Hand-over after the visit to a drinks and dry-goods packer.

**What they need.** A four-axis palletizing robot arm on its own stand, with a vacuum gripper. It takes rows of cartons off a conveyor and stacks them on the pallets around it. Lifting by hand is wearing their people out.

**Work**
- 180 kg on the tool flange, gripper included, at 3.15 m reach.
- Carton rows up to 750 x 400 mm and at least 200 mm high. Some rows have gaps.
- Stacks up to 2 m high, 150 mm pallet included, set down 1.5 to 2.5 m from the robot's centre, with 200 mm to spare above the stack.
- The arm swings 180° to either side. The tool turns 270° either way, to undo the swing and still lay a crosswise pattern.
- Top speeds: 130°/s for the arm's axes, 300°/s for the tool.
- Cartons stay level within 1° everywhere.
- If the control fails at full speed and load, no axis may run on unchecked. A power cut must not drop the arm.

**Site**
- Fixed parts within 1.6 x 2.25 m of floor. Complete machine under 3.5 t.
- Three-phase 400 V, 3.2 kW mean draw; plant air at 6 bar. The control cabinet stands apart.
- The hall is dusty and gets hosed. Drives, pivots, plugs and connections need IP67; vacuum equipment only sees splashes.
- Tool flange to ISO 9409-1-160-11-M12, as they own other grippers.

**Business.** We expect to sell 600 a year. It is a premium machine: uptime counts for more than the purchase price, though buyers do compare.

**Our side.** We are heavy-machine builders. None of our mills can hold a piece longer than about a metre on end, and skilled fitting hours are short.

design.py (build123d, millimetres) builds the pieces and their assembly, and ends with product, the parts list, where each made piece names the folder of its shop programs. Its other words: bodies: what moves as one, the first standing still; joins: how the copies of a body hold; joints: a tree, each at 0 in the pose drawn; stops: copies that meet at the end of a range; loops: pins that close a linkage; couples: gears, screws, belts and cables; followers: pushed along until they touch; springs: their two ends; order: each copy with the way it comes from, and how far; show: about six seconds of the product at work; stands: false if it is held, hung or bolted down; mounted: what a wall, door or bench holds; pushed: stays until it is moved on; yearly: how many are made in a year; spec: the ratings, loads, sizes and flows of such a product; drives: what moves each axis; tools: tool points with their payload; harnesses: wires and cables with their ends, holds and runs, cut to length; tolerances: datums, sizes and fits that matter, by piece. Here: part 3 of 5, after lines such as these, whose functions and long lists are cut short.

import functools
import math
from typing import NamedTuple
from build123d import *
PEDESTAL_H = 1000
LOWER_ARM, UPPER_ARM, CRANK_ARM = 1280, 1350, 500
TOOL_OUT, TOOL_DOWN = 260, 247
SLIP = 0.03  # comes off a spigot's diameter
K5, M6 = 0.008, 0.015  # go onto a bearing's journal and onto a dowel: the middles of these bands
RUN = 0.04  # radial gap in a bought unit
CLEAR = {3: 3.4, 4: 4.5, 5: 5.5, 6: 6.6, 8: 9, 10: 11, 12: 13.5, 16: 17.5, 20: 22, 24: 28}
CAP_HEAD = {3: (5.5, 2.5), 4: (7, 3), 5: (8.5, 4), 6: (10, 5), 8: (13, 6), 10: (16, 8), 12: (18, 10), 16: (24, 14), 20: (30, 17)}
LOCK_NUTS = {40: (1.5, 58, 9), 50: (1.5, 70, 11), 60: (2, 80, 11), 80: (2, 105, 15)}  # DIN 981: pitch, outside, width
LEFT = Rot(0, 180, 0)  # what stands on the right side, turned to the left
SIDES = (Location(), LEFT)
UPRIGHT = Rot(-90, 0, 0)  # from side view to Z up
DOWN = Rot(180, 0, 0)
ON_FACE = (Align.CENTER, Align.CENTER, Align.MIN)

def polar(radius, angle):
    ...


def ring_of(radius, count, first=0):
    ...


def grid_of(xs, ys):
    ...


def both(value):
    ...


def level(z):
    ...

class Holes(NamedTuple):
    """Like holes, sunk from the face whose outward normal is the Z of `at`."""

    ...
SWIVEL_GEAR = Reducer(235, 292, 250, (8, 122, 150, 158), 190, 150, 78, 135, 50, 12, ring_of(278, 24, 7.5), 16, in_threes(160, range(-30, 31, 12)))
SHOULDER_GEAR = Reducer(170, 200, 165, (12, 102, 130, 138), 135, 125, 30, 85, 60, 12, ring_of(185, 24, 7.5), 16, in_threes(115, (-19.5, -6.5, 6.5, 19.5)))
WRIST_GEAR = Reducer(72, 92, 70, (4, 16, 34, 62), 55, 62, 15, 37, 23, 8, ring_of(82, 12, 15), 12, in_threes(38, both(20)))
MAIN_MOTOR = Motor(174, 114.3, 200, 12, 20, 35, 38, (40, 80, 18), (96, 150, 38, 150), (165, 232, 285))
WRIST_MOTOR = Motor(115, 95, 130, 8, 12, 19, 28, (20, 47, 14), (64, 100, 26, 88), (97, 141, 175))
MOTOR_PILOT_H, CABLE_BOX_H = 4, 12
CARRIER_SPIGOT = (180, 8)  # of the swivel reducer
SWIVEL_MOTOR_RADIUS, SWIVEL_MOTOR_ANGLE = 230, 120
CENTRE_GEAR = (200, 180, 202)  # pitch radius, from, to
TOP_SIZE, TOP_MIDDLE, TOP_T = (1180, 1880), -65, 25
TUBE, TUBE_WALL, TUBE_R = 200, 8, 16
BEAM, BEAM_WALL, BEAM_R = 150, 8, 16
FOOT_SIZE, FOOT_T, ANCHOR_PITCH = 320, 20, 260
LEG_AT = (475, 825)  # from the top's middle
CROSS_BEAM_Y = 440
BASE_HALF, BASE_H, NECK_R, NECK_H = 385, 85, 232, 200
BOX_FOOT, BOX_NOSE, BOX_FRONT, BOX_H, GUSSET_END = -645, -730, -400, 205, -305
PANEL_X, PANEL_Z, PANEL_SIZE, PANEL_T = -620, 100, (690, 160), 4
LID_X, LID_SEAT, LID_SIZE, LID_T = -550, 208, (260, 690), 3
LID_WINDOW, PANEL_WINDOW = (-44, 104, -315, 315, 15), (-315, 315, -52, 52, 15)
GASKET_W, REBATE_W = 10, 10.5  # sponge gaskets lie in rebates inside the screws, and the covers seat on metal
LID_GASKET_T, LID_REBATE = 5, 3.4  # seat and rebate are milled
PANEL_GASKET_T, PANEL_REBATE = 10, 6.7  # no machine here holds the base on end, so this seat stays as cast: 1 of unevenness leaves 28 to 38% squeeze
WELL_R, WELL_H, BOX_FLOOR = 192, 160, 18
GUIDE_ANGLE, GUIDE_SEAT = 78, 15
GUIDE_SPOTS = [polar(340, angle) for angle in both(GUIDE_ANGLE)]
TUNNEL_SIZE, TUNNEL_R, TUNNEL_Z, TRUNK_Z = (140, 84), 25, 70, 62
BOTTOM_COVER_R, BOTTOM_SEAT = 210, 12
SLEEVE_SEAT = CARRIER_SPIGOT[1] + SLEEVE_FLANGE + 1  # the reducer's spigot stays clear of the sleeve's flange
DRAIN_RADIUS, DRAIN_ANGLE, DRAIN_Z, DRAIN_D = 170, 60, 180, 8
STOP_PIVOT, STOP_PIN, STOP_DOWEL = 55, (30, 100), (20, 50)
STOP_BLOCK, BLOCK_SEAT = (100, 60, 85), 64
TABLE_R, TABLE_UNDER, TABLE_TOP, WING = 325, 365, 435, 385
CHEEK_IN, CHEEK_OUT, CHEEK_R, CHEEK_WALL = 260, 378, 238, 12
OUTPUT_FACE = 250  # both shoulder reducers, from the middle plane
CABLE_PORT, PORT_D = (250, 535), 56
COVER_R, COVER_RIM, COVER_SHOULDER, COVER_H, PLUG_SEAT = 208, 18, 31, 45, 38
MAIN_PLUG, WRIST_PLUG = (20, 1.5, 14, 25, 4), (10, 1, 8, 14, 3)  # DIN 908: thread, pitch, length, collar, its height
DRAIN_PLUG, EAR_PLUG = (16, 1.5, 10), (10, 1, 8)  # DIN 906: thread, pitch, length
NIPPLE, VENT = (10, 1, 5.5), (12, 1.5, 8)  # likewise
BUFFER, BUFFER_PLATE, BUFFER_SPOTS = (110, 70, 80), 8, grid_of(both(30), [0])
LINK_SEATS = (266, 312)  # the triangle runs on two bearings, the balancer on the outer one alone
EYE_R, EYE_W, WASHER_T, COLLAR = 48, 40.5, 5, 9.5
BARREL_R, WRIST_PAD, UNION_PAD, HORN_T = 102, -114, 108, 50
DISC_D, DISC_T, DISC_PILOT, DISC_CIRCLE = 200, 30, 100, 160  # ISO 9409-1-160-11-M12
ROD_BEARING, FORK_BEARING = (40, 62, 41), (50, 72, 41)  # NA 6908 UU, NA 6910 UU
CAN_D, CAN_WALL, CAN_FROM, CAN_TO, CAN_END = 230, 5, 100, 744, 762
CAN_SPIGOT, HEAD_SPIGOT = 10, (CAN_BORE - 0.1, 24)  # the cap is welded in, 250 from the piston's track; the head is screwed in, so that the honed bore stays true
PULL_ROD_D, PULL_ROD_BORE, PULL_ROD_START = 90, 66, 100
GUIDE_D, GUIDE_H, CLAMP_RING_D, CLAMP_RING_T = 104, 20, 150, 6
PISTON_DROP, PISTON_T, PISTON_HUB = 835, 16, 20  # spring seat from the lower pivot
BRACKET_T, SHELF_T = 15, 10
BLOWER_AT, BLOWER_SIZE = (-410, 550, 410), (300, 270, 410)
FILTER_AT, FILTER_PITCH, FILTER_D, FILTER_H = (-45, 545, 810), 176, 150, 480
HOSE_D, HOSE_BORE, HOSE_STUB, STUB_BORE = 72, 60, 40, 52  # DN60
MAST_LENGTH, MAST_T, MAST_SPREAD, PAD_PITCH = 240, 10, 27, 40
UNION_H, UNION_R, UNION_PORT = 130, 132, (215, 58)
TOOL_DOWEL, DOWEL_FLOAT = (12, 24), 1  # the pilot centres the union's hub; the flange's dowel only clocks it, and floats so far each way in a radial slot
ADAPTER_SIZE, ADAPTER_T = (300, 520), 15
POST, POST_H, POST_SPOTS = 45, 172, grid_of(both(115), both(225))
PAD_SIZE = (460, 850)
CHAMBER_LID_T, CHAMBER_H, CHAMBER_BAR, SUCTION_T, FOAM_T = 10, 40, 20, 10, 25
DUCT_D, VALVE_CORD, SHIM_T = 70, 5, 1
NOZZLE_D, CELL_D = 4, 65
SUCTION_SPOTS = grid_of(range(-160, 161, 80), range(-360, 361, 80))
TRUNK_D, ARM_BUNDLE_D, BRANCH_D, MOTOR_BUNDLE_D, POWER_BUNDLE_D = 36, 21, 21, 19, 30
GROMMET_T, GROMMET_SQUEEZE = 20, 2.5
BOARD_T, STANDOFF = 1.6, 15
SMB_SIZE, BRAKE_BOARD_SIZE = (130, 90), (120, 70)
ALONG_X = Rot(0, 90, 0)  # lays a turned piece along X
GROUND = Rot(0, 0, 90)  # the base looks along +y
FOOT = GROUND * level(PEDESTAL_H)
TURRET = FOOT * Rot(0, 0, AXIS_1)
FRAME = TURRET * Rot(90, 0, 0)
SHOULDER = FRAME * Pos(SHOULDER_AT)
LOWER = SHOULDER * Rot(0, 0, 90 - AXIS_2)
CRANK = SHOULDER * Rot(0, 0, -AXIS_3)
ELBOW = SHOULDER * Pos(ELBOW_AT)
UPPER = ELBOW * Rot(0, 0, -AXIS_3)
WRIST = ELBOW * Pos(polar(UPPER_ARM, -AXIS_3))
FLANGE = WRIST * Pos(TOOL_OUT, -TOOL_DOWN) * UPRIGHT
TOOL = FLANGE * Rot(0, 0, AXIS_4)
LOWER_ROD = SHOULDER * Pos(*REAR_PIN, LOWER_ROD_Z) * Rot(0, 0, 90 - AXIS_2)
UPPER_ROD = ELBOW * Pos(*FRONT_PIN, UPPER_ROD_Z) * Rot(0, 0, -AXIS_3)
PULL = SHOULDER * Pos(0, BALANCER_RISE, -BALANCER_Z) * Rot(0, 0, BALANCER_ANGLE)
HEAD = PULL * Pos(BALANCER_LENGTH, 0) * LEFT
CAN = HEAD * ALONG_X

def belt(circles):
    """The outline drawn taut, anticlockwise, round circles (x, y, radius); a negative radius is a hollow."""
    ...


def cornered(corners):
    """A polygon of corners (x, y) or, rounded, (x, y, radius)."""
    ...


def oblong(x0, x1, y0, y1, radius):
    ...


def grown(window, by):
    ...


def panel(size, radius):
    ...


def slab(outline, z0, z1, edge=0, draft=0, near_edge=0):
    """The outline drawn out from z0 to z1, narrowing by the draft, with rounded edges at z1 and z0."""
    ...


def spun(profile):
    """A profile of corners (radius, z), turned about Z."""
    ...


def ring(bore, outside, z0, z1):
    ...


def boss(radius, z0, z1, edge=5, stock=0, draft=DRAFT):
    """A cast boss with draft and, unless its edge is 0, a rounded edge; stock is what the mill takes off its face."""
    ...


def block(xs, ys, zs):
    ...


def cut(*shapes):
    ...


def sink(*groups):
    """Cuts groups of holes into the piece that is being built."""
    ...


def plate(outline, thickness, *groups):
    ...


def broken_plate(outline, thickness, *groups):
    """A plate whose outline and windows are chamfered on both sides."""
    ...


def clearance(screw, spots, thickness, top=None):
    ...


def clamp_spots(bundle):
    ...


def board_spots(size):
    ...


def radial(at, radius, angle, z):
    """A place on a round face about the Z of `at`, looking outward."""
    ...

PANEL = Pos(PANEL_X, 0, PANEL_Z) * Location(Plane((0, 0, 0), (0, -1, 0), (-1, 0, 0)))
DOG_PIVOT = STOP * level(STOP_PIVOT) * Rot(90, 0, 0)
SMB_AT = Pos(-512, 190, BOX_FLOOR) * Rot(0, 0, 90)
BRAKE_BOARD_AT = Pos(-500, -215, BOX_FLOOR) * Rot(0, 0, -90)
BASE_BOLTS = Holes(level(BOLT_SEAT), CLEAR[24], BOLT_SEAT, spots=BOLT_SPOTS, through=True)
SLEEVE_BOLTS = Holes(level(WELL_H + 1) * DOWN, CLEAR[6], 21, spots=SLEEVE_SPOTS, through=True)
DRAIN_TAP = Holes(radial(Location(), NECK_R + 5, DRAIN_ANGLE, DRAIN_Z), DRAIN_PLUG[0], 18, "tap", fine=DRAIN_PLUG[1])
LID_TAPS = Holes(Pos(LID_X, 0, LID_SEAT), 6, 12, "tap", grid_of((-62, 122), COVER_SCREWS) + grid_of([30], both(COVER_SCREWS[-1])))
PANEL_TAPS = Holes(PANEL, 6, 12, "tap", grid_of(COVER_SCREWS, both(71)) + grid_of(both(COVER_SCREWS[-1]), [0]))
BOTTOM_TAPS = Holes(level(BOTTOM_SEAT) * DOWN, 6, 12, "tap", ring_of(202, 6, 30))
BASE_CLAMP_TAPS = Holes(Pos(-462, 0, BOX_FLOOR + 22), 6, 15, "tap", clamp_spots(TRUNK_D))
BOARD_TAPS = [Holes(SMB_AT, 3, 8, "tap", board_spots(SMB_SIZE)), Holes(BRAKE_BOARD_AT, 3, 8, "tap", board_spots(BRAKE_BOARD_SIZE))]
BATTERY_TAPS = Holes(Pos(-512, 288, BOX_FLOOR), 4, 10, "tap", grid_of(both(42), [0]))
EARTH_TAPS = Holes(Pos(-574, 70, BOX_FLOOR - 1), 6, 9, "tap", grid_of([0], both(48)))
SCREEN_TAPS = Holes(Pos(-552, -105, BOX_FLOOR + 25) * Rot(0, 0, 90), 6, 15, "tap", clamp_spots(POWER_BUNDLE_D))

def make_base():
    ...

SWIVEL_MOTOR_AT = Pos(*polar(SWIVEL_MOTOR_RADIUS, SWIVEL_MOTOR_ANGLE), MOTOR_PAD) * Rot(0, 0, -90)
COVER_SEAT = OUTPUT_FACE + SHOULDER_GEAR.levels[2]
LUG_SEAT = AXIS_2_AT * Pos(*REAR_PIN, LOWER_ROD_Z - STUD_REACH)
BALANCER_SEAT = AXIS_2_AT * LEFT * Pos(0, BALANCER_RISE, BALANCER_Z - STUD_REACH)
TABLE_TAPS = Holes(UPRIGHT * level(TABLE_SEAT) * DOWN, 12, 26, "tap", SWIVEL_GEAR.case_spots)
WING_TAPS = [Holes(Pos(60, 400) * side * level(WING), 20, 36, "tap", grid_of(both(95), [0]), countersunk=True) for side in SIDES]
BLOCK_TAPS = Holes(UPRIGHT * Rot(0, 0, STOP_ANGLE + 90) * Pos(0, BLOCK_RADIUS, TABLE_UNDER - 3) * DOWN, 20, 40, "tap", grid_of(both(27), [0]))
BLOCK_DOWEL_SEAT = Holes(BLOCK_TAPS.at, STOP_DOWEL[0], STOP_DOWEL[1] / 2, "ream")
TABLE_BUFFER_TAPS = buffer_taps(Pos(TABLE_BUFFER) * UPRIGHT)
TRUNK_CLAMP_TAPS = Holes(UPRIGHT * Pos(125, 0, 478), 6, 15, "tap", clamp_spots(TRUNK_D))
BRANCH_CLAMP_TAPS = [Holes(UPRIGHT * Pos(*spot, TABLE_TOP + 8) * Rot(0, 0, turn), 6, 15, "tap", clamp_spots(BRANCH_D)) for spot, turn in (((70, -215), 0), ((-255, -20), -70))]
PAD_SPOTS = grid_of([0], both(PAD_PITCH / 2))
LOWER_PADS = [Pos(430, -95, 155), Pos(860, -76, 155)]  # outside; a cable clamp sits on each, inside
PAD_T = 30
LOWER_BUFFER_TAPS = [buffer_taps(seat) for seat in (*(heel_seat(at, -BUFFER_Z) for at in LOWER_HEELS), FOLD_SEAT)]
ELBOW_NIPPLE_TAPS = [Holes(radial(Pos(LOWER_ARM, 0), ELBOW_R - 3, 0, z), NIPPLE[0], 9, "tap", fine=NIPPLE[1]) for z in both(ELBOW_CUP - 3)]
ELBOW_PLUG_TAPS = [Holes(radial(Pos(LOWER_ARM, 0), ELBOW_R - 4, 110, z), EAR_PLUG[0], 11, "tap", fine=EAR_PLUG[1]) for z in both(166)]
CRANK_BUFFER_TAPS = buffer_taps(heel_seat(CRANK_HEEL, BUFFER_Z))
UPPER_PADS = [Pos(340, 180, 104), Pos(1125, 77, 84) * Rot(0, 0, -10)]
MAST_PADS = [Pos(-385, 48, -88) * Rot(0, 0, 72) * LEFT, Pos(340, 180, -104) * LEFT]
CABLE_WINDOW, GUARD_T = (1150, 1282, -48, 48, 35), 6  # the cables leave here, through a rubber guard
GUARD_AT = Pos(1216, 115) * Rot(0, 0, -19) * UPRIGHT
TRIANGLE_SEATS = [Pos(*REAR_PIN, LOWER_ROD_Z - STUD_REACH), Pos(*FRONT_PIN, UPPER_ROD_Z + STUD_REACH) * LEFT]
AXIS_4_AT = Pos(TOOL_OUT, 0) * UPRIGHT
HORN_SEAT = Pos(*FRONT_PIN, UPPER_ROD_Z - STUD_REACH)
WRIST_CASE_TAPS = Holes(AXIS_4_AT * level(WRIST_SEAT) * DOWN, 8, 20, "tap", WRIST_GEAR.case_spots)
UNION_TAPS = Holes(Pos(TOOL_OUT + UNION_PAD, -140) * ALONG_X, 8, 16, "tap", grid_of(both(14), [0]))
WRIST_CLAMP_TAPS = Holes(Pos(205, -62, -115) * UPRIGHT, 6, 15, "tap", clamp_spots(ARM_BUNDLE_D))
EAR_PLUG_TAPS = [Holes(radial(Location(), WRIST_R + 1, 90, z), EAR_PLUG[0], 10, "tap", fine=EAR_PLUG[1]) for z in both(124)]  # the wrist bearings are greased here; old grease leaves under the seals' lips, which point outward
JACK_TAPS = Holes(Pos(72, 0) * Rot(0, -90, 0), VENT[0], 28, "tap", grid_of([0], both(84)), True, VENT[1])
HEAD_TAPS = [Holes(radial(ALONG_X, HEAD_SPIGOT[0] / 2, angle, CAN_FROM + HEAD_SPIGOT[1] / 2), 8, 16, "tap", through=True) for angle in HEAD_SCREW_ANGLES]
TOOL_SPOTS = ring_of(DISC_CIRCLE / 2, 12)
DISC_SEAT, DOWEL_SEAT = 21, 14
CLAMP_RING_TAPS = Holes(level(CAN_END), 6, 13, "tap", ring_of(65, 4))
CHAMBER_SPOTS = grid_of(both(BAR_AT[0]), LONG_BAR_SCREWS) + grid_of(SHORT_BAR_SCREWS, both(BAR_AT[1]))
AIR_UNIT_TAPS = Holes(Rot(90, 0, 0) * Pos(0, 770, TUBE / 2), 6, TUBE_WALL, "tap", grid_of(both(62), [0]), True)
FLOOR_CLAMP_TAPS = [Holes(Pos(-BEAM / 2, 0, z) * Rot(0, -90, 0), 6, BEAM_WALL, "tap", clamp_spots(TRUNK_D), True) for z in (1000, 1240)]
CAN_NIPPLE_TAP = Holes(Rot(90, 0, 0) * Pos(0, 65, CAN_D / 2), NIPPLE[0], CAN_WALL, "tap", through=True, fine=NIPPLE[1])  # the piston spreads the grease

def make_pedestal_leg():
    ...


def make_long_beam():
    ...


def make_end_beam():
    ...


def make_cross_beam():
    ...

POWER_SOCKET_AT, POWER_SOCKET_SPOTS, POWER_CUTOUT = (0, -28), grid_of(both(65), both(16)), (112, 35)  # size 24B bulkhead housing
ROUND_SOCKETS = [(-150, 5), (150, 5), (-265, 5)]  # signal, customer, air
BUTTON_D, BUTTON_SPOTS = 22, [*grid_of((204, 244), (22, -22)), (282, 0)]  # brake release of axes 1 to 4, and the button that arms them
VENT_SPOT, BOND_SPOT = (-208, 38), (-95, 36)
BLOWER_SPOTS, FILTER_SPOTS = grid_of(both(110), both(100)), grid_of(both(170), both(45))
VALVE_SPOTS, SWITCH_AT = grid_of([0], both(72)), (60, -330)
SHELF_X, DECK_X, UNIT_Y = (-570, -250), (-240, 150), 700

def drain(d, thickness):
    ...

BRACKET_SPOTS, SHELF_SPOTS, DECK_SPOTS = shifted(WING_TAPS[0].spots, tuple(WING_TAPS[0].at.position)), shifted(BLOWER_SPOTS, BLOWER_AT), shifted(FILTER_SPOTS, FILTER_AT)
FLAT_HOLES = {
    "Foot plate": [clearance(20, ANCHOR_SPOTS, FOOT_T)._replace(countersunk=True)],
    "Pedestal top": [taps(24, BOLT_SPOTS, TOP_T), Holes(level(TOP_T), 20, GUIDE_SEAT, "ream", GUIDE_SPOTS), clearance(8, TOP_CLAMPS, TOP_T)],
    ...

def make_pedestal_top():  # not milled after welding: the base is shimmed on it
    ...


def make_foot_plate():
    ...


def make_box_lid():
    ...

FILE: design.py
def gasket(window, thickness):
    """Closed-cell EPDM sponge, self-adhesive on one side."""
    return plate(oblong(*grown(window, GASKET_W)) - oblong(*window), thickness)


def make_lid_gasket():
    return gasket(LID_WINDOW, LID_GASKET_T)


def make_connector_plate():
    buttons = Holes(level(PANEL_T), BUTTON_D + 0.4, PANEL_T, spots=BUTTON_SPOTS, through=True)
    return plate(panel(PANEL_SIZE, 10) - Pos(POWER_SOCKET_AT) * panel(POWER_CUTOUT, 3), PANEL_T, buttons, clearance(6, PANEL_TAPS.spots, PANEL_T), *FLAT_HOLES["Connector plate"])


def make_panel_gasket():
    return gasket(PANEL_WINDOW, PANEL_GASKET_T)


def make_bottom_cover():
    with BuildSketch() as disc:
        Circle(BOTTOM_COVER_R)
    return plate(disc.sketch, LID_T, clearance(6, BOTTOM_TAPS.spots, LID_T), drain(8, LID_T))


def make_clamp_ring():
    with BuildSketch() as disc:
        Circle(CLAMP_RING_D / 2)
        Circle(PULL_ROD_D / 2 + 2, mode=Mode.SUBTRACT)
    return plate(disc.sketch, CLAMP_RING_T, clearance(6, CLAMP_RING_TAPS.spots, CLAMP_RING_T))


def thrust_washer(bearing):
    with BuildSketch() as disc:
        Circle(bearing[1] / 2 + 5)
        Circle(bearing[0] / 2 + 0.2, mode=Mode.SUBTRACT)
    return plate(disc.sketch, WASHER_T)


def make_rod_washer():
    return thrust_washer(ROD_BEARING)


def make_fork_washer():
    return thrust_washer(FORK_BEARING)


def make_tunnel_grommet():
    """The fitter slits a grommet with a knife to lay the bundle in, and pots slit and bundle with sealant."""
    outline = panel([size + 2 * GROMMET_SQUEEZE for size in TUNNEL_SIZE], TUNNEL_R + GROMMET_SQUEEZE)
    return plate(outline, GROMMET_T, Holes(level(GROMMET_T), TRUNK_D, GROMMET_T, spots=[(0, TRUNK_Z - TUNNEL_Z)], through=True))


def make_port_grommet():
    with BuildSketch() as disc:
        Circle(PORT_D / 2 + GROMMET_SQUEEZE)
        Circle(MOTOR_BUNDLE_D / 2, mode=Mode.SUBTRACT)
    return plate(disc.sketch, GROMMET_T)


def make_vacuum_bracket():
    top = FILTER_AT[2] - SHELF_T
    outline = cornered([(-378, 295, 8), (-255, 295, 8), (-255, 368, 20), (190, 368, 15), (190, 436, 15), (45, 436, 60), (45, top), (-325, top), (-378, 745, 15)])
    return broken_plate(outline - oblong(-255, -130, 470, 620, 12) - oblong(-255, -130, 680, 705, 10), BRACKET_T, *FLAT_HOLES["Vacuum bracket"])


def make_blower_shelf():
    return broken_plate(oblong(*SHELF_X, WING + BRACKET_T, UNIT_Y, 4), SHELF_T, clearance(10, SHELF_SPOTS, SHELF_T))


def make_filter_deck():
    outline = cornered([(DECK_X[0], WING), (45, WING), (45, 450, 15), (DECK_X[1], 450, 15), (DECK_X[1], UNIT_Y - 40, 15), (DECK_X[0], UNIT_Y - 40, 15)])
    return broken_plate(outline, SHELF_T, clearance(10, DECK_SPOTS, SHELF_T))


def make_gusset():
    return plate(cornered([(0, 0), (0, -95), (15, -95), (245, -15), (245, 0)]), SHELF_T)


def make_hose_mast():
    return broken_plate(oblong(-20, 20, -36, MAST_LENGTH + 60, 8), MAST_T, clearance(8, PAD_SPOTS, MAST_T), *FLAT_HOLES["Hose mast"])


def make_tail_bracket():
    tips = [(*polar(MAST_LENGTH + 46, 90 + turn), 18) for turn in both(MAST_SPREAD)]
    outline = belt([(0, -5, 32), tips[0], (0, 190, -40), tips[1]])
    return broken_plate(outline, MAST_T, clearance(8, PAD_SPOTS, MAST_T), *FLAT_HOLES["Tail bracket"])


def make_adapter_plate():
    duct = Holes(level(ADAPTER_T), DUCT_D, ADAPTER_T, through=True)
    return broken_plate(panel(ADAPTER_SIZE, 20), ADAPTER_T, duct, clearance(12, TOOL_SPOTS[1::2], ADAPTER_T), clearance(10, POST_SPOTS, ADAPTER_T), *FLAT_HOLES["Adapter plate"])


def make_chamber_lid():
    duct = Holes(level(CHAMBER_LID_T), DUCT_D, CHAMBER_LID_T, through=True)
    return broken_plate(panel(PAD_SIZE, 3), CHAMBER_LID_T, duct, clearance(10, POST_SPOTS, CHAMBER_LID_T), *FLAT_HOLES["Chamber lid"])


def make_suction_plate():
    return plate(panel(PAD_SIZE, 3), SUCTION_T, *FLAT_HOLES["Suction plate"])


def make_foam_pad():
    return plate(panel(PAD_SIZE, 3), FOAM_T, Holes(level(FOAM_T), CELL_D, FOAM_T, spots=SUCTION_SPOTS, through=True))


def make_measurement_board():
    return plate(panel(SMB_SIZE, 2), BOARD_T, Holes(level(BOARD_T), 3.2, BOARD_T, spots=board_spots(SMB_SIZE), through=True))


def make_brake_board():
    return plate(panel(BRAKE_BOARD_SIZE, 2), BOARD_T, Holes(level(BOARD_T), 3.2, BOARD_T, spots=board_spots(BRAKE_BOARD_SIZE), through=True))


# ---- Bought: reducers
O_RING_CORD = 3
GROOVE = (4.2, 2.3)
CARRIER_O_RINGS, SLEEVE_O_RING, DUCT_O_RING, DRAIN_O_RING = (196, 254), 150, 80, 14
WRIST_DRAIN_TAP = Holes(DOWN, WRIST_PLUG[0], 8, "tap", through=True, fine=WRIST_PLUG[1])


def o_ring_groove(bore, z0, way):
    return ring(bore + O_RING_CORD - GROOVE[0], bore + O_RING_CORD + GROOVE[0], z0, z0 + way * GROOVE[1])


def gear_levels(gear):
    """The radial room of a main bearing, its width, and where the discs' room starts and ends."""
    return (gear.body - gear.carrier) // 2, gear.height // 6, round(0.37 * gear.height), round(0.75 * gear.height)


def crank_spots(gear):
    return ring_of(gear.crank_circle, 3, 60)


def posts(gear, play=0):
    """The three posts that tie the carrier's flanges together through the discs."""
    spots = gear.carrier_spots[: len(gear.carrier_spots) // 3]
    with BuildSketch() as sketch:
        with PolarLocations(0, 3):
            SlotArc(Edge.make_three_point_arc(spots[0], (math.hypot(*spots[0]), 0), spots[-1]), 1.7 * gear.carrier_screw + 2 * play)
    return sketch.sketch


def make_reducer_case(gear):
    (start, under, over, end), (room, width, low, high) = gear.levels, gear_levels(gear)
    seat, pins, body, pilot = gear.carrier + room, gear.carrier + room / 2, gear.body - SLIP / 2, gear.pilot - SLIP / 2
    with BuildPart() as case:
        add(spun([(seat, start), (body - 1, start), (body, start + 1), (body, under), (gear.flange, under), (gear.flange, over), (pilot, over), (pilot, end - 1), (pilot - 1, end), (seat, end), (seat, high), (pins, high), (pins, low), (seat, low)]))
        cut(o_ring_groove(2 * gear.pilot + 4, over, -1))
        sink(clearance(gear.case_screw, gear.case_spots, over - under, over))
    return case.part


def make_reducer_carrier(gear):
    room, width, low, high = gear_levels(gear)
    with BuildPart() as carrier:
        add([ring(2 * gear.bore, 2 * gear.carrier - SLIP, *span) for span in ((0, low), (high, gear.height))])
        add([ring(2 * gear.carrier - 2, 2 * gear.carrier + room / 2, z, z + way * 3) for z, way in ((low - width - RUN, -1), (high + width + RUN, 1))])  # the main bearings' shoulders
        extrude(level(low) * posts(gear), high - low)
        cut([Pos(spot) * ring(0, gear.spur * 0.6, low / 2, gear.height) for spot in crank_spots(gear)])
        if gear is SWIVEL_GEAR:
            add(ring(2 * gear.bore, CARRIER_SPIGOT[0] - SLIP, -CARRIER_SPIGOT[1], 0))
            cut(ring(0, 2 * gear.bore + 8, gear.height - 14, gear.height - 8))
            port = Pos(polar(DRAIN_RADIUS, DRAIN_ANGLE))  # the oil leaves from between seal and bearing
            cut(port * ring(0, DRAIN_D, 0, 27), port * o_ring_groove(DRAIN_O_RING, 0, 1), radial(port, 0, DRAIN_ANGLE, 23.7) * ring(0, 6, 0, 30))
        else:
            Cylinder(gear.bore, WRIST_DRAIN_TAP.depth, align=ON_FACE)
        if gear is WRIST_GEAR:
            sink(WRIST_DRAIN_TAP)
        if gear is SHOULDER_GEAR:
            sink(clearance(16, gear.carrier_spots, gear.height), Holes(level(gear.height), 25, gear.height - CARRIER_SEAT, "pocket", gear.carrier_spots))
            cut([o_ring_groove(bore, 0, 1) for bore in CARRIER_O_RINGS])
        else:
            sink(carrier_taps(gear))
    return carrier.part


def carrier_taps(gear):
    return Holes(DOWN, gear.carrier_screw, 2 * gear.carrier_screw - 2, "tap", gear.carrier_spots)


def make_reducer_bearing(gear):
    room, width, _, _ = gear_levels(gear)
    with BuildPart() as bearing:
        add([ring(2 * inner, 2 * outer, 0, width) for inner, outer in ((gear.carrier + RUN, gear.carrier + 0.3 * room), (gear.carrier + 0.7 * room, gear.carrier + room))])
        with Locations(level(width / 2)):
            Torus(gear.carrier + room / 2, 0.32 * room)  # the row of balls
    return bearing.part


def make_reducer_seal(gear):
    preload = gear.height / 80  # of the lip
    return make_seal((2 * (gear.carrier - preload), 2 * (gear.carrier + gear_levels(gear)[0]), gear.height // 12))


def make_reducer_disc(gear):
    room, _, low, high = gear_levels(gear)
    with BuildPart() as disc:
        with BuildSketch():
            Circle(gear.carrier + room / 2 - 0.3)
            Circle(gear.bore, mode=Mode.SUBTRACT)
            add(posts(gear, 2), mode=Mode.SUBTRACT)
            with Locations(crank_spots(gear)):
                Circle(0.42 * gear.spur, mode=Mode.SUBTRACT)
        extrude(amount=(high - low) / 2 - 1)
    return disc.part


def make_reducer_crankshaft(gear):
    _, _, low, high = gear_levels(gear)
    journal, cam, top = 0.3 * gear.spur, 0.42 * gear.spur, gear.height + 3
    wheel = [(journal, top), (gear.spur - 0.2, top), (gear.spur - 0.2, top + gear.height // 8), (0, top + gear.height // 8)]
    return spun([(0, low / 2), (journal, low / 2), (journal, low), (cam, low), (cam, high), (journal, high), *wheel])


def make_centre_gear():
    (radius, low, high), gear = CENTRE_GEAR, SWIVEL_GEAR
    hub, top, small = gear.bore - RUN, gear.height, gear.crank_circle - gear.spur
    return spun([(68, top - 22), (hub, top - 22), (hub, top - 13.9), (hub + 3.8, top - 13.9), (hub + 3.8, top - 8.1), (hub, top - 8.1), (hub, top + 3), (small, top + 3), (small, high - 10), (radius - 20, high - 10),
                 (radius - 20, low), (radius - 0.2, low), (radius - 0.2, high), (68, high)])


CARRIER_SEAT, PINION_WALL = 104, 11

PINIONS = {"swivel": (MAIN_MOTOR, SWIVEL_MOTOR_RADIUS - CENTRE_GEAR[0], 65), "shoulder": (MAIN_MOTOR, SHOULDER_GEAR.crank_circle - SHOULDER_GEAR.spur, 49), "wrist": (WRIST_MOTOR, WRIST_GEAR.crank_circle - WRIST_GEAR.spur, 39)}


def shaft_key(motor, top):
    return block((0, motor.shaft / 2 + 2), both(motor.shaft // 6), (-motor.shaft_length, top))


def make_pinion(motor, radius, length):
    with BuildPart() as pinion:
        add(ring(CLEAR[6], 2 * radius, -length, -6))
        cut(ring(0, motor.shaft, -motor.shaft_length, 0), shaft_key(motor, 0), ring(0, 14, -length - 1, -motor.shaft_length - PINION_WALL))
    return pinion.part


# ---- Bought: servomotors
def motor_section(motor, wall=0):
    with BuildSketch() as section:
        Rectangle(motor.side - 2 * wall, motor.side - 2 * wall)
        Rectangle(*[motor.circle - 1.7 * motor.screw - 2 * wall] * 2, rotation=45, mode=Mode.INTERSECT)
        fillet(section.vertices(), 12 - wall)
    return section.sketch


def motor_flutes(motor, z0, z1):
    """The hollows down the four corners, which give a key room at the flange's screws."""
    return [Pos(spot) * ring(0, 2.1 * motor.screw, z0, z1) for spot in motor.spots]


def make_motor_housing(motor):
    (journal, outside, width), (shield, seat, _) = motor.bearing, motor.levels
    with BuildPart() as housing:
        extrude(panel([motor.side] * 2, 14), motor.flange)
        extrude(motor_section(motor), seat)
        add(ring(0, motor.pilot - SLIP, -MOTOR_PILOT_H, 0))
        cut(ring(0, journal + 1, -10, seat), ring(0, outside, 0, shield + width), ring(0, motor.stator[1], width, shield), ring(0, motor.stator[1] - 8, shield + width, seat - 5))
        cut(o_ring_groove(motor.o_ring, 0, 1), motor_flutes(motor, motor.flange, seat))
        sink(clearance(motor.screw, motor.spots, motor.flange))
    return housing.part


def make_motor_stator(motor):
    bore, outside, low, high = motor.stator
    inner, outer, head = bore / 2, outside / 2, outside // 12
    return spun([(inner, low), (inner + 3, low), (inner + 3, low - head, 4), (outer - 4, low - head, 4), (outer - 4, low), (outer, low), (outer, high), (outer - 4, high), (outer - 4, high + head, 4), (inner + 3, high + head, 4), (inner + 3, high), (inner, high)])


def make_motor_rotor(motor):
    (bore, _, low, high), (shield, seat, _) = motor.stator, motor.levels
    journal, width, magnets = motor.bearing[0] / 2 - RUN, motor.bearing[2], bore / 2 - 0.8
    with BuildPart() as rotor:
        add(spun([(0, -motor.shaft_length), (motor.shaft / 2, -motor.shaft_length), (motor.shaft / 2, -5), (journal, -5), (journal, width + 0.1), (journal + 4, width + 0.1), (journal + 4, low), (magnets, low), (magnets, high),
                  (journal + 4, high), (journal + 4, shield - 0.1), (journal, shield - 0.1), (journal, seat + 20), (0, seat + 20)]))
        add(shaft_key(motor, -10))
        sink(shaft_tap(motor))
    return rotor.part


def shaft_tap(motor):
    return Holes(DOWN * level(motor.shaft_length), 6, 17, "tap")


def make_motor_brake(motor):
    low, high, bore, outer = motor.levels[0] + motor.bearing[2], motor.levels[1] - 8, motor.bearing[0] / 2 + 0.2, motor.stator[1] / 2 - 7
    return spun([(bore, low), (outer, low), (outer, high - 9), (outer - 8, high - 9), (outer - 8, high - 4), (outer, high - 4), (outer, high), (bore, high)])


def make_motor_resolver(motor):
    return ring(motor.bearing[0] + 0.6, motor.bearing[0] + 32, motor.levels[1], motor.levels[1] + 20)


def make_motor_hood(motor):
    _, seat, end = motor.levels
    with BuildPart() as hood:
        add(slab(motor_section(motor), seat, end, 7, near_edge=1.5))
        box = Pos(0, -motor.side / 2, (seat + end) / 2 - 2) * Rot(90, 0, 0)  # the cable box, with its lid and four screws
        size = (86, end - seat - 7)
        add([box * slab(panel(size, 6), -6, CABLE_BOX_H - 3, 0.8), box * slab(panel(size, 6), CABLE_BOX_H - 3, CABLE_BOX_H, 1.5, near_edge=0.8)])
        add([box * Pos(*spot, CABLE_BOX_H) * make_screw(4, 3) for spot in grid_of(*(both(s / 2 - 6) for s in size))])
        heads = [Pos(*spot, end - 5) for spot in ring_of(motor.circle / 2 - 1.05 * motor.screw - 9, 4, 45)]  # the hood's own screws
        cut(slab(motor_section(motor, 5), seat - 1, end - 8), motor_flutes(motor, seat, end), [at * ring(0, 10, 0, 6) for at in heads])
        add([at * make_screw(5, 2) for at in heads])
        for k, d in enumerate((24, 15)):
            add(Pos(motor.socket(k)) * UPRIGHT * ring(0, d, 0, 12))
    return hood.part


# ---- Bought: bearings, seals, fasteners
def make_ball_bearing(size):
    return ring(*size[:2], 0, size[2])


def make_taper_cup(size):
    bore, outside, width = size
    room = (outside - bore) / 2
    return spun([(outside / 2 - 0.34 * room, 0), (outside / 2, 0), (outside / 2, 0.76 * width), (outside / 2 - 0.12 * room, 0.76 * width)])


def make_taper_cone(size):
    """The inner ring with its rollers, drawn as their envelope."""
    bore, outside, width = size
    room, reach = (outside - bore) / 2, outside / 2 - RUN
    return spun([(bore / 2, 0), (reach - 0.7 * room, 0), (reach - 0.7 * room, 0.19 * width), (reach - 0.285 * room, 0.19 * width), (reach - 0.12 * room, 0.76 * width), (reach - 0.5 * room, 0.88 * width), (reach - 0.5 * room, width), (bore / 2, width)])


def make_outer_ring(size, play=0):
    bore, outside, width = size
    race, rib = (bore + 3 * outside) / 8, (bore + outside) / 4
    return spun([(rib, play), (outside / 2, play), (outside / 2, width - play), (rib, width - play), (rib, width - 5), (race, width - 5), (race, 5), (rib, 5)])


def make_inner_ring(size):
    """The inner ring with its balls, rollers or needles, drawn as their envelope."""
    bore, outside, width = size
    rolling, land = (bore + 3 * outside) / 8 - RUN, (2 * bore + outside) / 6
    return spun([(bore / 2, 0), (land, 0), (land, 5.1), (rolling, 5.1), (rolling, width - 5.1), (land, width - 5.1), (land, width), (bore / 2, width)])


def make_seal(size):
    inner, outer, width = size[0] / 2, size[1] / 2, size[2]
    return spun([(inner + 1, 0), (outer, 0), (outer, width), (outer - 2, width), (outer - 2, 2), (inner + 3, 2), (inner + 3, width - 1), (inner, width - 1), (inner, width - 2.5)])


def make_o_ring(bore, cord=O_RING_CORD):
    with BuildPart() as o_ring:
        Torus((bore + cord) / 2, cord / 2)
    return o_ring.part


def make_lock_nut(d):
    _, outside, width = LOCK_NUTS[d]
    with BuildPart() as nut:
        add(spun([(d / 2, 0), (outside / 2 - 4, 0), (outside / 2, 2.5), (outside / 2, width), (d / 2, width)]))
        with PolarLocations(outside / 2, 4):
            Box(6, 7, width, align=ON_FACE, mode=Mode.SUBTRACT)
    return nut.part


def hexagon(across, z0, z1):
    with BuildPart() as prism:
        with BuildSketch(Plane.XY.offset(z0)):
            RegularPolygon(across / 2, 6, major_radius=False)
        extrude(amount=z1 - z0)
    return prism.part


@functools.cache
def make_screw(d, length):
    head, key = CAP_HEAD[d]
    with BuildPart() as screw:
        add(spun([(0, -length), (d / 2 - 0.5, -length), (d / 2, 0.5 - length), (d / 2, 0), (head / 2, 0), (head / 2, 0.9 * d), (head / 2 - 0.09 * d, d), (0, d)]))
        cut(hexagon(key, 0.45 * d, d))
    return screw.part


def make_base_bolt():
    with BuildPart() as bolt:
        add(hexagon(36, 0, 15))
        add(spun([(0, -80), (11.4, -80), (12, -79.4), (12, 0), (0, 0)]))
    return bolt.part


def make_dowel(d, length):
    return spun([(0, 0), (0.4 * d, 0), (d / 2, d / 10), (d / 2, length - d / 10), (0.4 * d, length), (0, length)])


def make_screw_plug(d, _, length, collar, height):
    with BuildPart() as plug:
        add(spun([(0, -length), (d / 2, -length), (d / 2, 0), (collar / 2, 0), (collar / 2, height), (0, height)]))
        cut(hexagon(d / 2, -length / 4, height))
    return plug.part


def make_taper_plug(d, _, length):
    with BuildPart() as plug:
        add(ring(0, d, -length, 0))
        cut(hexagon(d / 2, -length / 2, 0))
    return plug.part


def make_drain_coupling():
    d, _, length, collar, _ = MAIN_PLUG
    with BuildPart() as coupling:
        add([hexagon(collar + 2, 0, 9), spun([(0, -length), (d / 2, -length), (d / 2, 16), (14, 16, 1), (14, 38), (17, 38, 1), (17, 48, 2), (0, 48)])])
    return coupling.part


def make_nipple():
    d, _, length = NIPPLE
    with BuildPart() as nipple:
        add([ring(0, d, -length, 0), hexagon(11, 0, 3), spun([(0, 3), (3.5, 3), (2.4, 7), (3.25, 9), (2.2, 12), (0, 12)])])
    return nipple.part


def make_vent():
    d, _, length = VENT
    with BuildPart() as vent:
        add([ring(0, d, -length, 0), hexagon(17, 0, 4), boss(8, 4, 8, 2)])
    return vent.part


def make_buffer():
    """A block bonded to a steel plate; its screws go in through the block."""
    with BuildPart() as pad:
        add(slab(panel(BUFFER, 6), 0, BUFFER_PLATE))
        add(slab(panel([s - 2 for s in BUFFER], 8), BUFFER_PLATE, BUFFER[2], 4))
        sink(Holes(level(BUFFER[2]), 18, BUFFER[2] - BUFFER_PLATE, "pocket", BUFFER_SPOTS), clearance(10, BUFFER_SPOTS, BUFFER_PLATE))
    return pad.part


def make_link_buffer(d, height, stud, length):
    return spun([(0, -length), (stud / 2, -length), (stud / 2, 0), (d / 2, 0), (d / 2, 4), (0.47 * d, height, d / 12), (0, height)])


def make_cable_guard():
    with BuildPart() as guard:
        for outside, low, high in ((1, -14, 3), (7, 2, 8)):  # the liner and its bead
            add(UPRIGHT * slab(oblong(*grown(CABLE_WINDOW, outside)) - oblong(*grown(CABLE_WINDOW, 1 - GUARD_T)), 50, 200) & GUARD_AT * block(both(120), both(80), (low, high)))
    return guard.part


def make_standoff():
    with BuildPart() as standoff:
        add([hexagon(5.5, 0, STANDOFF), ring(0, 3, -6, 0)])
        cut(ring(0, 3, STANDOFF - 7, STANDOFF))
    return standoff.part


CLAMP_FOOT, CLAMP_WALL = 10, 4


def make_clamp(bundle, hole=CLEAR[6]):
    radius = bundle / 2 + CLAMP_WALL
    with BuildPart() as clamp:
        with BuildSketch(Plane.YZ):
            Rectangle(2 * clamp_spots(bundle)[1][1] + 14, CLAMP_FOOT, align=ON_FACE[1:])
            Rectangle(2 * radius, radius, align=ON_FACE[1:])
            with Locations((0, radius)):
                Circle(radius)
                Circle(bundle / 2, mode=Mode.SUBTRACT)
        extrude(amount=12, both=True)
        sink(Holes(level(CLAMP_FOOT), hole, CLAMP_FOOT, spots=clamp_spots(bundle), through=True))
    return clamp.part


# ---- Bought: sockets, battery, air and vacuum units
def make_power_socket():
    with BuildPart() as socket:
        add([slab(panel((140, 44), 5), 0, 5), slab(panel((120, 44), 8), 5, 28), slab(panel([s - 1 for s in POWER_CUTOUT], 3), -12, 0)])
        sink(clearance(4, POWER_SOCKET_SPOTS, 5))
    return socket.part


def make_round_socket(mouth=23):
    with BuildPart() as socket:
        add([hexagon(27, 0, 6), ring(0, 20, -12, 0), ring(0, mouth, 6, 22)])
    return socket.part


def make_socket_nut(d=20):
    with BuildPart() as nut:
        add(hexagon(d + 4, 0, 3))
        cut(ring(0, d, -1, 4))
    return nut.part


def make_air_inlet():
    with BuildPart() as inlet:
        add(make_round_socket(18))
        cut(ring(0, 8, -20, 30))
    return inlet.part


BUTTON_DEPTH, EARTH_BAR_H, TOOTHED_T = 34, 18, 0.7


def make_button_body():
    """Its collar stands over the plunger, so that only a fingertip can press it."""
    return spun([(0, -BUTTON_DEPTH), (10, -BUTTON_DEPTH), (10, -16), (BUTTON_D / 2, -16), (BUTTON_D / 2, 0), (15, 0), (15, 12, 1.5), (10, 12), (10, 2), (4, 2), (4, -12), (0, -12)])


def make_button_plunger():
    return spun([(0, -8), (4 - RUN, -8), (4 - RUN, 5), (9.7, 5), (9.7, 9, 1), (0, 9)])


def make_earth_bar():
    with BuildPart() as bar:
        add([slab(panel((14, 112), 4), 3, 6), block(both(6), both(38), (3, EARTH_BAR_H)), *(Pos(spot) * ring(0, 14, 0, 3) for spot in EARTH_TAPS.spots)])
        sink(clearance(6, EARTH_TAPS.spots, 6))
    return bar.part


BATTERY_H = 66


def make_battery():
    with BuildPart() as battery:
        add([slab(panel((96, 20), 4), 0, 3), slab(panel((70, 36), 16), 0, BATTERY_H, 3)])
        sink(clearance(4, BATTERY_TAPS.spots, 3))
    return battery.part


def make_air_unit():
    with BuildPart() as unit:
        add([slab(panel((140, 40), 5), 0, 4), slab(panel((100, 110), 8), 0, 90, 6), boss(22, 88, 104, 4)])
        sink(clearance(6, AIR_UNIT_TAPS.spots, 4))
    return unit.part


BLOWER_INLET, BLOWER_LID_T = (-80, 0), 16
BLOWER_SOCKET = Pos(-40, -BLOWER_SIZE[1] / 2 - 14, 70) * Rot(90, 0, 0)


def make_blower():
    length, width, height = BLOWER_SIZE
    with BuildPart() as blower:
        add(slab(panel((length, width), 12), 0, height))
        cut(slab(panel((length - 30, width - 30), 6), 30, height))
        add([ring(0, 160, 30, 250), boss(116, 250, 360, 30)])  # motor and side channel in the sound hood
        cut([block((-length, -length / 2 + 20), both(80), (z, z + 8)) for z in range(60, 200, 22)])
        add(BLOWER_SOCKET * ring(0, 24, -16, 0))
        sink(Holes(DOWN, 10, 18, "tap", BLOWER_SPOTS))
    return blower.part


def finger_guard(z):
    half = STUB_BORE / 2 + 1
    return block(both(half), both(1.5), (z - 4, z)) + block(both(1.5), both(half), (z - 4, z))


def hose_stub(z):
    return ring(STUB_BORE, HOSE_BORE, z, z + HOSE_STUB) + finger_guard(z + HOSE_STUB)


def make_hose_cuff():
    return ring(HOSE_BORE - 0.5, HOSE_D, 0, HOSE_STUB)


def make_hose_clip():
    with BuildPart() as clip:
        add(ring(HOSE_D - 1, HOSE_D + 1, 12, 24))
        add(Pos(HOSE_D / 2 + 4, 0, 18) * UPRIGHT * (ring(0, 9, -10, 10) + hexagon(7, 10, 16)))
    return clip.part


def make_blower_lid():
    with BuildPart() as lid:
        add(slab(panel([s + 24 for s in BLOWER_SIZE[:2]], 14), 0, BLOWER_LID_T, 3))
        cut(Pos(BLOWER_INLET) * ring(0, STUB_BORE, 0, BLOWER_LID_T))
        add(Pos(BLOWER_INLET) * hose_stub(BLOWER_LID_T))
    return lid.part


BOWL_SPOTS, BOWL_SPAN = grid_of(both(FILTER_PITCH / 2), [0]), (40, FILTER_H - 28)


def make_filter_frame():
    low, high = BOWL_SPAN
    with BuildPart() as frame:
        add([slab(panel((364, 176), 12), *span) for span in ((0, low), (335, 343), (395, 403), (high, FILTER_H))])
        add([Pos(spot) * ring(0, 10, 0, FILTER_H + 12) for spot in grid_of((-168, 0, 168), both(74))])
        for spot in BOWL_SPOTS:
            add(Pos(spot) * hose_stub(FILTER_H))
            cut(Pos(spot) * ring(0, FILTER_D + 1, low, high), Pos(spot) * ring(0, STUB_BORE, 5, FILTER_H))
        cut(block(both(FILTER_PITCH / 2), both(45), (5, low - 5)))
        sink(Holes(DOWN, 10, 18, "tap", FILTER_SPOTS))
    return frame.part


def make_filter_bowl():
    return ring(FILTER_D - 8, FILTER_D, *BOWL_SPAN)


def make_filter_cartridge():
    return ring(100, 124, *BOWL_SPAN)


UNION_JOURNAL, UNION_SPAN, UNION_BEND = 96, (-98, -10), 70
UNION_MIDDLE = sum(UNION_SPAN) / 2
UNION_INLETS = [Rot(0, 0, angle) * Pos(UNION_R + 10, 0, UNION_SPAN[1] - 8) * ALONG_X for angle in (20, 34)]  # signals, air
UNION_OUTLETS = [Rot(0, 0, angle) * Pos(UNION_R - 10, 0, 15 - UNION_H) * ALONG_X for angle in (-12, 12, -75)]  # valve, air, vacuum switch


def make_union_rotor():
    low, high = UNION_SPAN
    with BuildPart() as rotor:
        add(spun([(DUCT_D / 2, -UNION_H), (UNION_R - 20, -UNION_H), (UNION_R - 20, low - 0.1), (UNION_JOURNAL - RUN, low - 0.1), (UNION_JOURNAL - RUN, high + 0.1), (104, high + 0.1), (104, 0),
                  ((DISC_PILOT - SLIP) / 2, 0), ((DISC_PILOT - SLIP) / 2, 5), (DISC_PILOT / 2 - 1, 6), (0, 6), (0, -20), (DUCT_D / 2, -20)]))
        cut([Rot(0, 0, angle) * level(UNION_MIDDLE) * ALONG_X * ring(0, 44, 0, 120) for angle in (60, 180, 300)])
        cut(o_ring_groove(DUCT_O_RING, -UNION_H, 1))
        add([at * ring(0, 15, -14, 0) for at in UNION_OUTLETS])
        with BuildSketch(), Locations(TOOL_SPOTS[0]):
            SlotCenterToCenter(2 * DOWEL_FLOAT, TOOL_DOWEL[0] + 2 * SLIP)
        extrude(amount=-DOWEL_SEAT, mode=Mode.SUBTRACT)
        sink(clearance(12, TOOL_SPOTS[1::2], UNION_H, 0), Holes(DOWN * level(UNION_H), TOOL_DOWEL[0], DOWEL_SEAT, "pocket", TOOL_SPOTS[:1]))
    return rotor.part


def make_union_stator():
    (low, high), (reach, top) = UNION_SPAN, UNION_PORT
    with BuildLine(Plane.YZ) as way:
        FilletPolyline((UNION_JOURNAL + 14, UNION_MIDDLE), (reach, UNION_MIDDLE), (reach, top), radius=UNION_BEND)
    mouth = Plane(way.line @ 0, z_dir=way.line % 0)
    with BuildPart() as stator:
        add(ring(2 * UNION_JOURNAL, 2 * UNION_R, low, high))
        add(block((UNION_PAD + SHIM_T, UNION_PAD + SHIM_T + 8), both(26), (high, 120)))  # torque arm
        add([at * ring(0, 15, -14, 0) for at in UNION_INLETS])
        for d, mode in ((HOSE_BORE, Mode.ADD), (STUB_BORE, Mode.SUBTRACT)):
            with BuildSketch(mouth):
                Circle(d / 2)
            sweep(path=way.line, mode=mode)
        add(Pos(0, reach) * finger_guard(top))
        cut(ring(0, 2 * UNION_R - 20, low + 12, high - 12))
        sink(Holes(Pos(UNION_PAD + SHIM_T + 8, 0, TOOL_DOWN + UNION_TAPS.at.position.Y) * ALONG_X * Rot(0, 0, 90), CLEAR[8], 8, spots=UNION_TAPS.spots, through=True))
    return stator.part


VALVE_PORTS = [Pos(125, y, 70) * ALONG_X for y in both(24)]  # coil, pilot air


def make_vacuum_valve():
    with BuildPart() as valve:
        add([ring(0, 110, 0, POST_H - 0.8 * VALVE_CORD), ring(0, DUCT_D - 0.6, -8, POST_H + 8), slab(panel((100, 168), 20), 0, 12), Pos(70, 0) * slab(panel((90, 90), 8), 35, 120, 5)])
        add([at * ring(0, 15, -14, 0) for at in VALVE_PORTS])
        cut(ring(0, DUCT_D - 8, -10, POST_H + 10), o_ring_groove(DUCT_O_RING, 0, 1))
        sink(clearance(8, VALVE_SPOTS, 12))
    return valve.part


SWITCH_H = 60


def make_vacuum_switch():
    with BuildPart() as switch:
        add([ring(0, 10, -8, 0), hexagon(22, 0, 8), boss(17, 8, SWITCH_H - 10, 3), ring(0, 14, 40, SWITCH_H)])
    return switch.part


# ---- Where the copies stand. Of two like copies the right one comes first; the main motors are those of axes 3, 2 and 1
def on(place, *groups, lift=0):
    return [place * spot for holes in groups for spot in holes.places(lift)]


def bearing_places(at, gear):
    _, width, low, high = gear_levels(gear)
    return [at * level(low - width), at * level(high)]


def disc_places(at, gear):
    _, _, low, high = gear_levels(gear)
    return [at * level(low), at * level((low + high) / 2 + 1)]


O_RING_LIFT = GROOVE[1] - O_RING_CORD / 2
LEG_PLACES = [GROUND * Pos(TOP_MIDDLE + x, y) for x, y in grid_of(both(LEG_AT[0]), both(LEG_AT[1]))]
BEAM_Z, RAIL_Z = PEDESTAL_H - TOP_T - BEAM / 2, 250
LONG_BEAMS = [GROUND * Pos(TOP_MIDDLE + x, LEG_AT[1] - TUBE / 2, z) * Rot(90, 0, 0) for x in both(LEG_AT[0]) for z in (BEAM_Z, RAIL_Z)]
SWIVEL_AT = FOOT * level(NECK_H)
SLEEVE = SWIVEL_AT * level(-SLEEVE_SEAT)
SWIVEL_CASE_AT = TURRET * level(NECK_H)
CASES = [SHOULDER * side * level(OUTPUT_FACE) for side in SIDES]
CARRIERS = [CRANK * level(OUTPUT_FACE), LOWER * LEFT * level(OUTPUT_FACE)]
COVERS = [SHOULDER * side * level(COVER_SEAT) for side in SIDES]
MOTORS = [*(cover * level(COVER_H) for cover in COVERS), TURRET * SWIVEL_MOTOR_AT]
WRIST_MOTOR_AT = WRIST * AXIS_4_AT * level(WRIST_PAD) * Rot(0, 0, 90)
WRIST_CASE_AT, WRIST_CARRIER_AT = FLANGE * level(DISC_T), TOOL * level(DISC_T)
ELBOWS, WRISTS = [UPPER * side for side in SIDES], [WRIST * side for side in SIDES]
FORKS = [link * Pos(-CRANK_ARM, 0) for link in (CRANK, UPPER)]
STUDS = [FRAME * LUG_SEAT, *(ELBOW * seat for seat in TRIANGLE_SEATS), WRIST * HORN_SEAT, FRAME * BALANCER_SEAT]
EYES = [LOWER_ROD, LOWER_ROD * Pos(LOWER_ARM, 0) * LEFT, UPPER_ROD, UPPER_ROD * Pos(UPPER_ARM, 0) * LEFT, PULL]
PISTON = PULL * ALONG_X * level(PISTON_DROP)
NIPPLES = [*on(LOWER, *ELBOW_NIPPLE_TAPS), *on(CAN * level(CAN_FROM), CAN_NIPPLE_TAP, lift=1)]
DOG = FOOT * DOG_PIVOT
BUFFERS = [FRAME * TABLE_BUFFER_TAPS.at, CRANK * CRANK_BUFFER_TAPS.at, *(LOWER * holes.at for holes in LOWER_BUFFER_TAPS)]
EAR_PLUGS = on(WRIST, *EAR_PLUG_TAPS, lift=-1) + on(LOWER, *ELBOW_PLUG_TAPS, lift=-1)
PANEL_FACE = FOOT * PANEL * level(PANEL_T)
POWER_SOCKET = PANEL_FACE * Pos(POWER_SOCKET_AT)
SOCKETS = [PANEL_FACE * Pos(spot) for spot in ROUND_SOCKETS]
BUTTONS = [PANEL_FACE * Pos(spot) for spot in BUTTON_SPOTS]
BOND = PANEL_FACE * Pos(*BOND_SPOT, -PANEL_T) * DOWN
EARTH_BAR, SCREEN_CLAMP = FOOT * EARTH_TAPS.at, FOOT * SCREEN_TAPS.at
AIR_UNIT = LEG_PLACES[0] * level(FOOT_T) * AIR_UNIT_TAPS.at
TRUNK_CLAMPS = [FOOT * BASE_CLAMP_TAPS.at, FRAME * TRUNK_CLAMP_TAPS.at, *(LONG_BEAMS[0] * holes.at for holes in FLOOR_CLAMP_TAPS)]
TUNNEL_GROMMET = FOOT * PANEL * Pos(0, TUNNEL_Z - PANEL_Z, PANEL_X - BOX_FRONT - 10)
PORT_GROMMETS = [FRAME * Pos(CABLE_PORT) * side * level(CHEEK_OUT - GROMMET_T) for side in SIDES]
LINK_BEARINGS = [ELBOWS[0] * level(LINK_SEATS[1]), ELBOWS[1] * level(LINK_SEATS[1]), ELBOWS[0] * level(LINK_SEATS[0])]
BRANCH_CLAMPS = [FRAME * holes.at for holes in BRANCH_CLAMP_TAPS]
ARM_PADS = [*(LOWER * pad for pad in LOWER_PADS), *(UPPER * pad for pad in UPPER_PADS)]
ARM_CLAMPS = [pad * level(-PAD_T) * DOWN for pad in ARM_PADS]
WRIST_CLAMP = WRIST * WRIST_CLAMP_TAPS.at
MASTS = [UPPER * pad for pad in MAST_PADS]
HOSE_CLAMPS = [mast * Pos(0, MAST_LENGTH, MAST_T) for mast in (*(MASTS[0] * Rot(0, 0, turn) for turn in both(MAST_SPREAD)), MASTS[1])]
BLOWER, FILTER = TURRET * Pos(BLOWER_AT), TURRET * Pos(FILTER_AT)
CUFFS = [BLOWER * Pos(*BLOWER_INLET, BLOWER_SIZE[2] + BLOWER_LID_T), *(FILTER * Pos(*spot, FILTER_H) for spot in BOWL_SPOTS), FLANGE * Pos(0, *UNION_PORT) * level(-HOSE_STUB)]
STUBS_ON = ["Blower lid-1", "Filter frame-1", "Filter frame-1", "Rotary union housing-1"]
ADAPTER = TOOL * level(-UNION_H - ADAPTER_T)
CHAMBER = ADAPTER * level(-POST_H)
BARS = CHAMBER * level(-CHAMBER_LID_T - CHAMBER_H / 2)
SUCTION = CHAMBER * level(-CHAMBER_LID_T - CHAMBER_H - SUCTION_T)

SCREWS = {  # ISO 4762, class 12.9 in the drives and the stop and 8.8 elsewhere: thread, length, places
    "Swivel case screw": (12, 50, on(FRAME, TABLE_TAPS, lift=28)),
    "Swivel carrier screw": (16, 65, [FOOT * Pos(*spot, WELL_H + 1) * DOWN for spot in SWIVEL_GEAR.carrier_spots]),
    "Bottom screw": (6, 12, on(FOOT, BOTTOM_TAPS, lift=LID_T)),
    "Lid screw": (6, 12, on(FOOT, LID_TAPS, lift=LID_T)),
    "Panel screw": (6, 14, on(FOOT, PANEL_TAPS, lift=PANEL_T)),
    "Socket screw": (4, 10, [POWER_SOCKET * Pos(*spot, 5) for spot in POWER_SOCKET_SPOTS]),
    "Battery screw": (4, 10, on(FOOT, BATTERY_TAPS, lift=3)),
    "Board screw": (3, 6, on(FOOT, *BOARD_TAPS, lift=STANDOFF + BOARD_T)),
    "Earth screw": (6, 14, on(FOOT, EARTH_TAPS, lift=6 + TOOTHED_T)),
    "Bond screw": (6, 8, [BOND * level(TOOTHED_T)]),
    "Screen clamp screw": (6, 20, on(FOOT, SCREEN_TAPS, lift=CLAMP_FOOT)),
    "Sleeve screw": (6, 30, on(FOOT, SLEEVE_BOLTS)),
    "Air unit screw": (6, 12, [AIR_UNIT * Pos(*spot, 4) for spot in AIR_UNIT_TAPS.spots]),
    "Stop block screw": (20, 100, on(FRAME, BLOCK_TAPS, lift=BLOCK_SEAT)),
    "Buffer screw with thread lock": (10, 25, [at * Pos(*spot, BUFFER_PLATE) for at in BUFFERS for spot in BUFFER_SPOTS]),
    "Shoulder carrier screw": (16, 130, [at * Pos(*spot, CARRIER_SEAT) for at in CARRIERS for spot in SHOULDER_GEAR.carrier_spots]),
    "Cover screw": (12, 70, [at * Pos(*spot, COVER_RIM) for at in COVERS for spot in SHOULDER_GEAR.case_spots]),
    "Motor screw": (12, 35, [at * Pos(*spot, MAIN_MOTOR.flange) for at in MOTORS for spot in MAIN_MOTOR.spots]),
    "Pinion screw with thread lock": (6, 25, [at * shaft_tap(motor).at * level(PINION_WALL) for at, motor in [*((at, MAIN_MOTOR) for at in MOTORS), (WRIST_MOTOR_AT, WRIST_MOTOR)]]),
    "Wrist motor screw": (8, 25, [WRIST_MOTOR_AT * Pos(*spot, WRIST_MOTOR.flange) for spot in WRIST_MOTOR.spots]),
    "Wrist case screw": (8, 35, on(WRIST, WRIST_CASE_TAPS, lift=18)),
    "Disc screw with thread lock": (12, 25, [TOOL * Pos(*spot, DISC_SEAT) * DOWN for spot in WRIST_GEAR.carrier_spots]),
    "Head screw with thread lock": (8, 20, on(HEAD, *HEAD_TAPS, lift=(CAN_D - HEAD_SPIGOT[0]) / 2)),
    "Clamp ring screw": (6, 16, on(CAN, CLAMP_RING_TAPS, lift=CLAMP_RING_T)),
    "Cable clamp screw": (6, 20, [*on(FOOT, BASE_CLAMP_TAPS, lift=CLAMP_FOOT), *on(FRAME, TRUNK_CLAMP_TAPS, *BRANCH_CLAMP_TAPS, lift=CLAMP_FOOT), *on(WRIST, WRIST_CLAMP_TAPS, lift=CLAMP_FOOT)]),
    "Floor clamp screw": (6, 20, on(LONG_BEAMS[0], *FLOOR_CLAMP_TAPS, lift=CLAMP_FOOT)),
    "Arm clamp screw": (6, 40, [pad * Pos(spot) for pad in ARM_PADS for spot in PAD_SPOTS]),
    "Bracket screw with thread lock": (20, 45, on(FRAME, WING_TAPS[1], lift=BRACKET_T)),
    "Unit screw": (10, 25, [at * Pos(*spot, -SHELF_T) * DOWN for at, spots in ((BLOWER, BLOWER_SPOTS), (FILTER, FILTER_SPOTS)) for spot in spots]),
    "Mast screw with thread lock": (8, 20, [mast * Pos(*spot, MAST_T) for mast in MASTS for spot in PAD_SPOTS]),
    "Hose clamp screw": (6, 20, [at * Pos(*spot, CLAMP_FOOT) for at in HOSE_CLAMPS for spot in clamp_spots(HOSE_D)]),
    "Torque arm screw": (8, 20, on(WRIST, UNION_TAPS, lift=SHIM_T + 8)),
    "Tool screw": (12, 160, [ADAPTER * Pos(spot) * DOWN for spot in TOOL_SPOTS[1::2]]),
    "Post screw": (10, 30, [at * Pos(spot) for at in (CHAMBER * level(-CHAMBER_LID_T) * DOWN, ADAPTER * level(ADAPTER_T)) for spot in POST_SPOTS]),
    "Valve screw": (8, 20, [CHAMBER * Pos(*spot, 12) for spot in VALVE_SPOTS]),
    "Chamber screw": (6, 60, [CHAMBER * Pos(*spot, 1.6) for spot in CHAMBER_SPOTS])}


def screws(name):
    d, length, places = SCREWS[name]
    return placed(make_screw(d, length), places)


def placed(piece, places, z=0):
    return [place * level(z) * piece for place in places]


if __name__ == "__main__":
    assembly = Compound(children=[
        *placed(make_foot_plate(), LEG_PLACES),  # Foot plate
        *placed(make_pedestal_leg(), LEG_PLACES, FOOT_T),  # Pedestal leg
        *placed(make_long_beam(), LONG_BEAMS),  # Long beam
        *placed(make_end_beam(), [GROUND * Pos(TOP_MIDDLE - LEG_AT[0] + TUBE / 2, y, z) * Rot(90, 90, 0) for y in both(LEG_AT[1]) for z in (BEAM_Z, RAIL_Z)]),  # End beam
        *placed(make_cross_beam(), [GROUND * Pos(TOP_MIDDLE - LEG_AT[0] + BEAM / 2, y, BEAM_Z) * Rot(90, 90, 0) for y in both(CROSS_BEAM_Y)]),  # Cross beam
        FOOT * level(-TOP_T) * make_pedestal_top(),  # Pedestal top-1

        *placed(make_dowel(20, 35), [FOOT * Pos(*spot, -GUIDE_SEAT) for spot in GUIDE_SPOTS]),  # Guide pin
        AIR_UNIT * make_air_unit(),  # Air service unit-1

        FOOT * make_base(),  # Base-1
        *placed(ring(25, 44, 0, 4), on(FOOT, BASE_BOLTS)),  # Base washer
        *placed(make_base_bolt(), on(FOOT, BASE_BOLTS, lift=4)),  # Base bolt
        FOOT * BOTTOM_TAPS.at * make_bottom_cover(),  # Bottom cover-1
        FOOT * LID_TAPS.at * level(-LID_REBATE) * make_lid_gasket(),  # Lid gasket-1
        FOOT * LID_TAPS.at * make_box_lid(),  # Box lid-1
        FOOT * PANEL * level(-PANEL_REBATE) * make_panel_gasket(),  # Panel gasket-1
        FOOT * PANEL * make_connector_plate(),  # Connector plate-1
        POWER_SOCKET * make_power_socket(),  # Power socket-1
        *placed(make_round_socket(), SOCKETS[:2]),  # Round socket
        SOCKETS[2] * make_air_inlet(),  # Air inlet-1
        *placed(make_socket_nut(), [at * level(-PANEL_T) * DOWN for at in SOCKETS]),  # Socket nut
        TUNNEL_GROMMET * make_tunnel_grommet(),  # Tunnel grommet-1
        *placed(make_standoff(), on(FOOT, *BOARD_TAPS)),  # Standoff
        FOOT * SMB_AT * level(STANDOFF) * make_measurement_board(),  # Measurement board-1
        FOOT * BRAKE_BOARD_AT * level(STANDOFF) * make_brake_board(),  # Brake board-1
        FOOT * BATTERY_TAPS.at * make_battery(),  # Backup battery-1
        *placed(make_button_body(), BUTTONS),  # Release button
        *placed(make_button_plunger(), BUTTONS),  # Release button plunger
        *placed(make_socket_nut(BUTTON_D), [at * level(-PANEL_T) * DOWN for at in BUTTONS]),  # Button nut
        *placed(make_vent(), [PANEL_FACE * Pos(VENT_SPOT), *on(HEAD, JACK_TAPS)]),  # Vent
        EARTH_BAR * make_earth_bar(),  # Earth bar-1
        *placed(ring(6.4, 11, 0, TOOTHED_T), [*on(FOOT, EARTH_TAPS, lift=6), BOND]),  # Earth washer
        SCREEN_CLAMP * make_clamp(POWER_BUNDLE_D),  # Screen clamp-1
        FOOT * DRAIN_TAP.at * level(-5) * make_taper_plug(*DRAIN_PLUG),  # Drain plug-1
        SWIVEL_AT * Pos(*polar(DRAIN_RADIUS, DRAIN_ANGLE), O_RING_LIFT) * make_o_ring(DRAIN_O_RING),  # Drain O-ring-1
        FRAME * BLOCK_TAPS.at * level(-BLOCK_DOWEL_SEAT.depth) * make_dowel(STOP_DOWEL[0] + M6, STOP_DOWEL[1]),  # Stop dowel-1
        DOG * level(-STOP_PIN[1] / 2) * make_dowel(STOP_PIN[0] + M6, STOP_PIN[1]),  # Stop pin-1
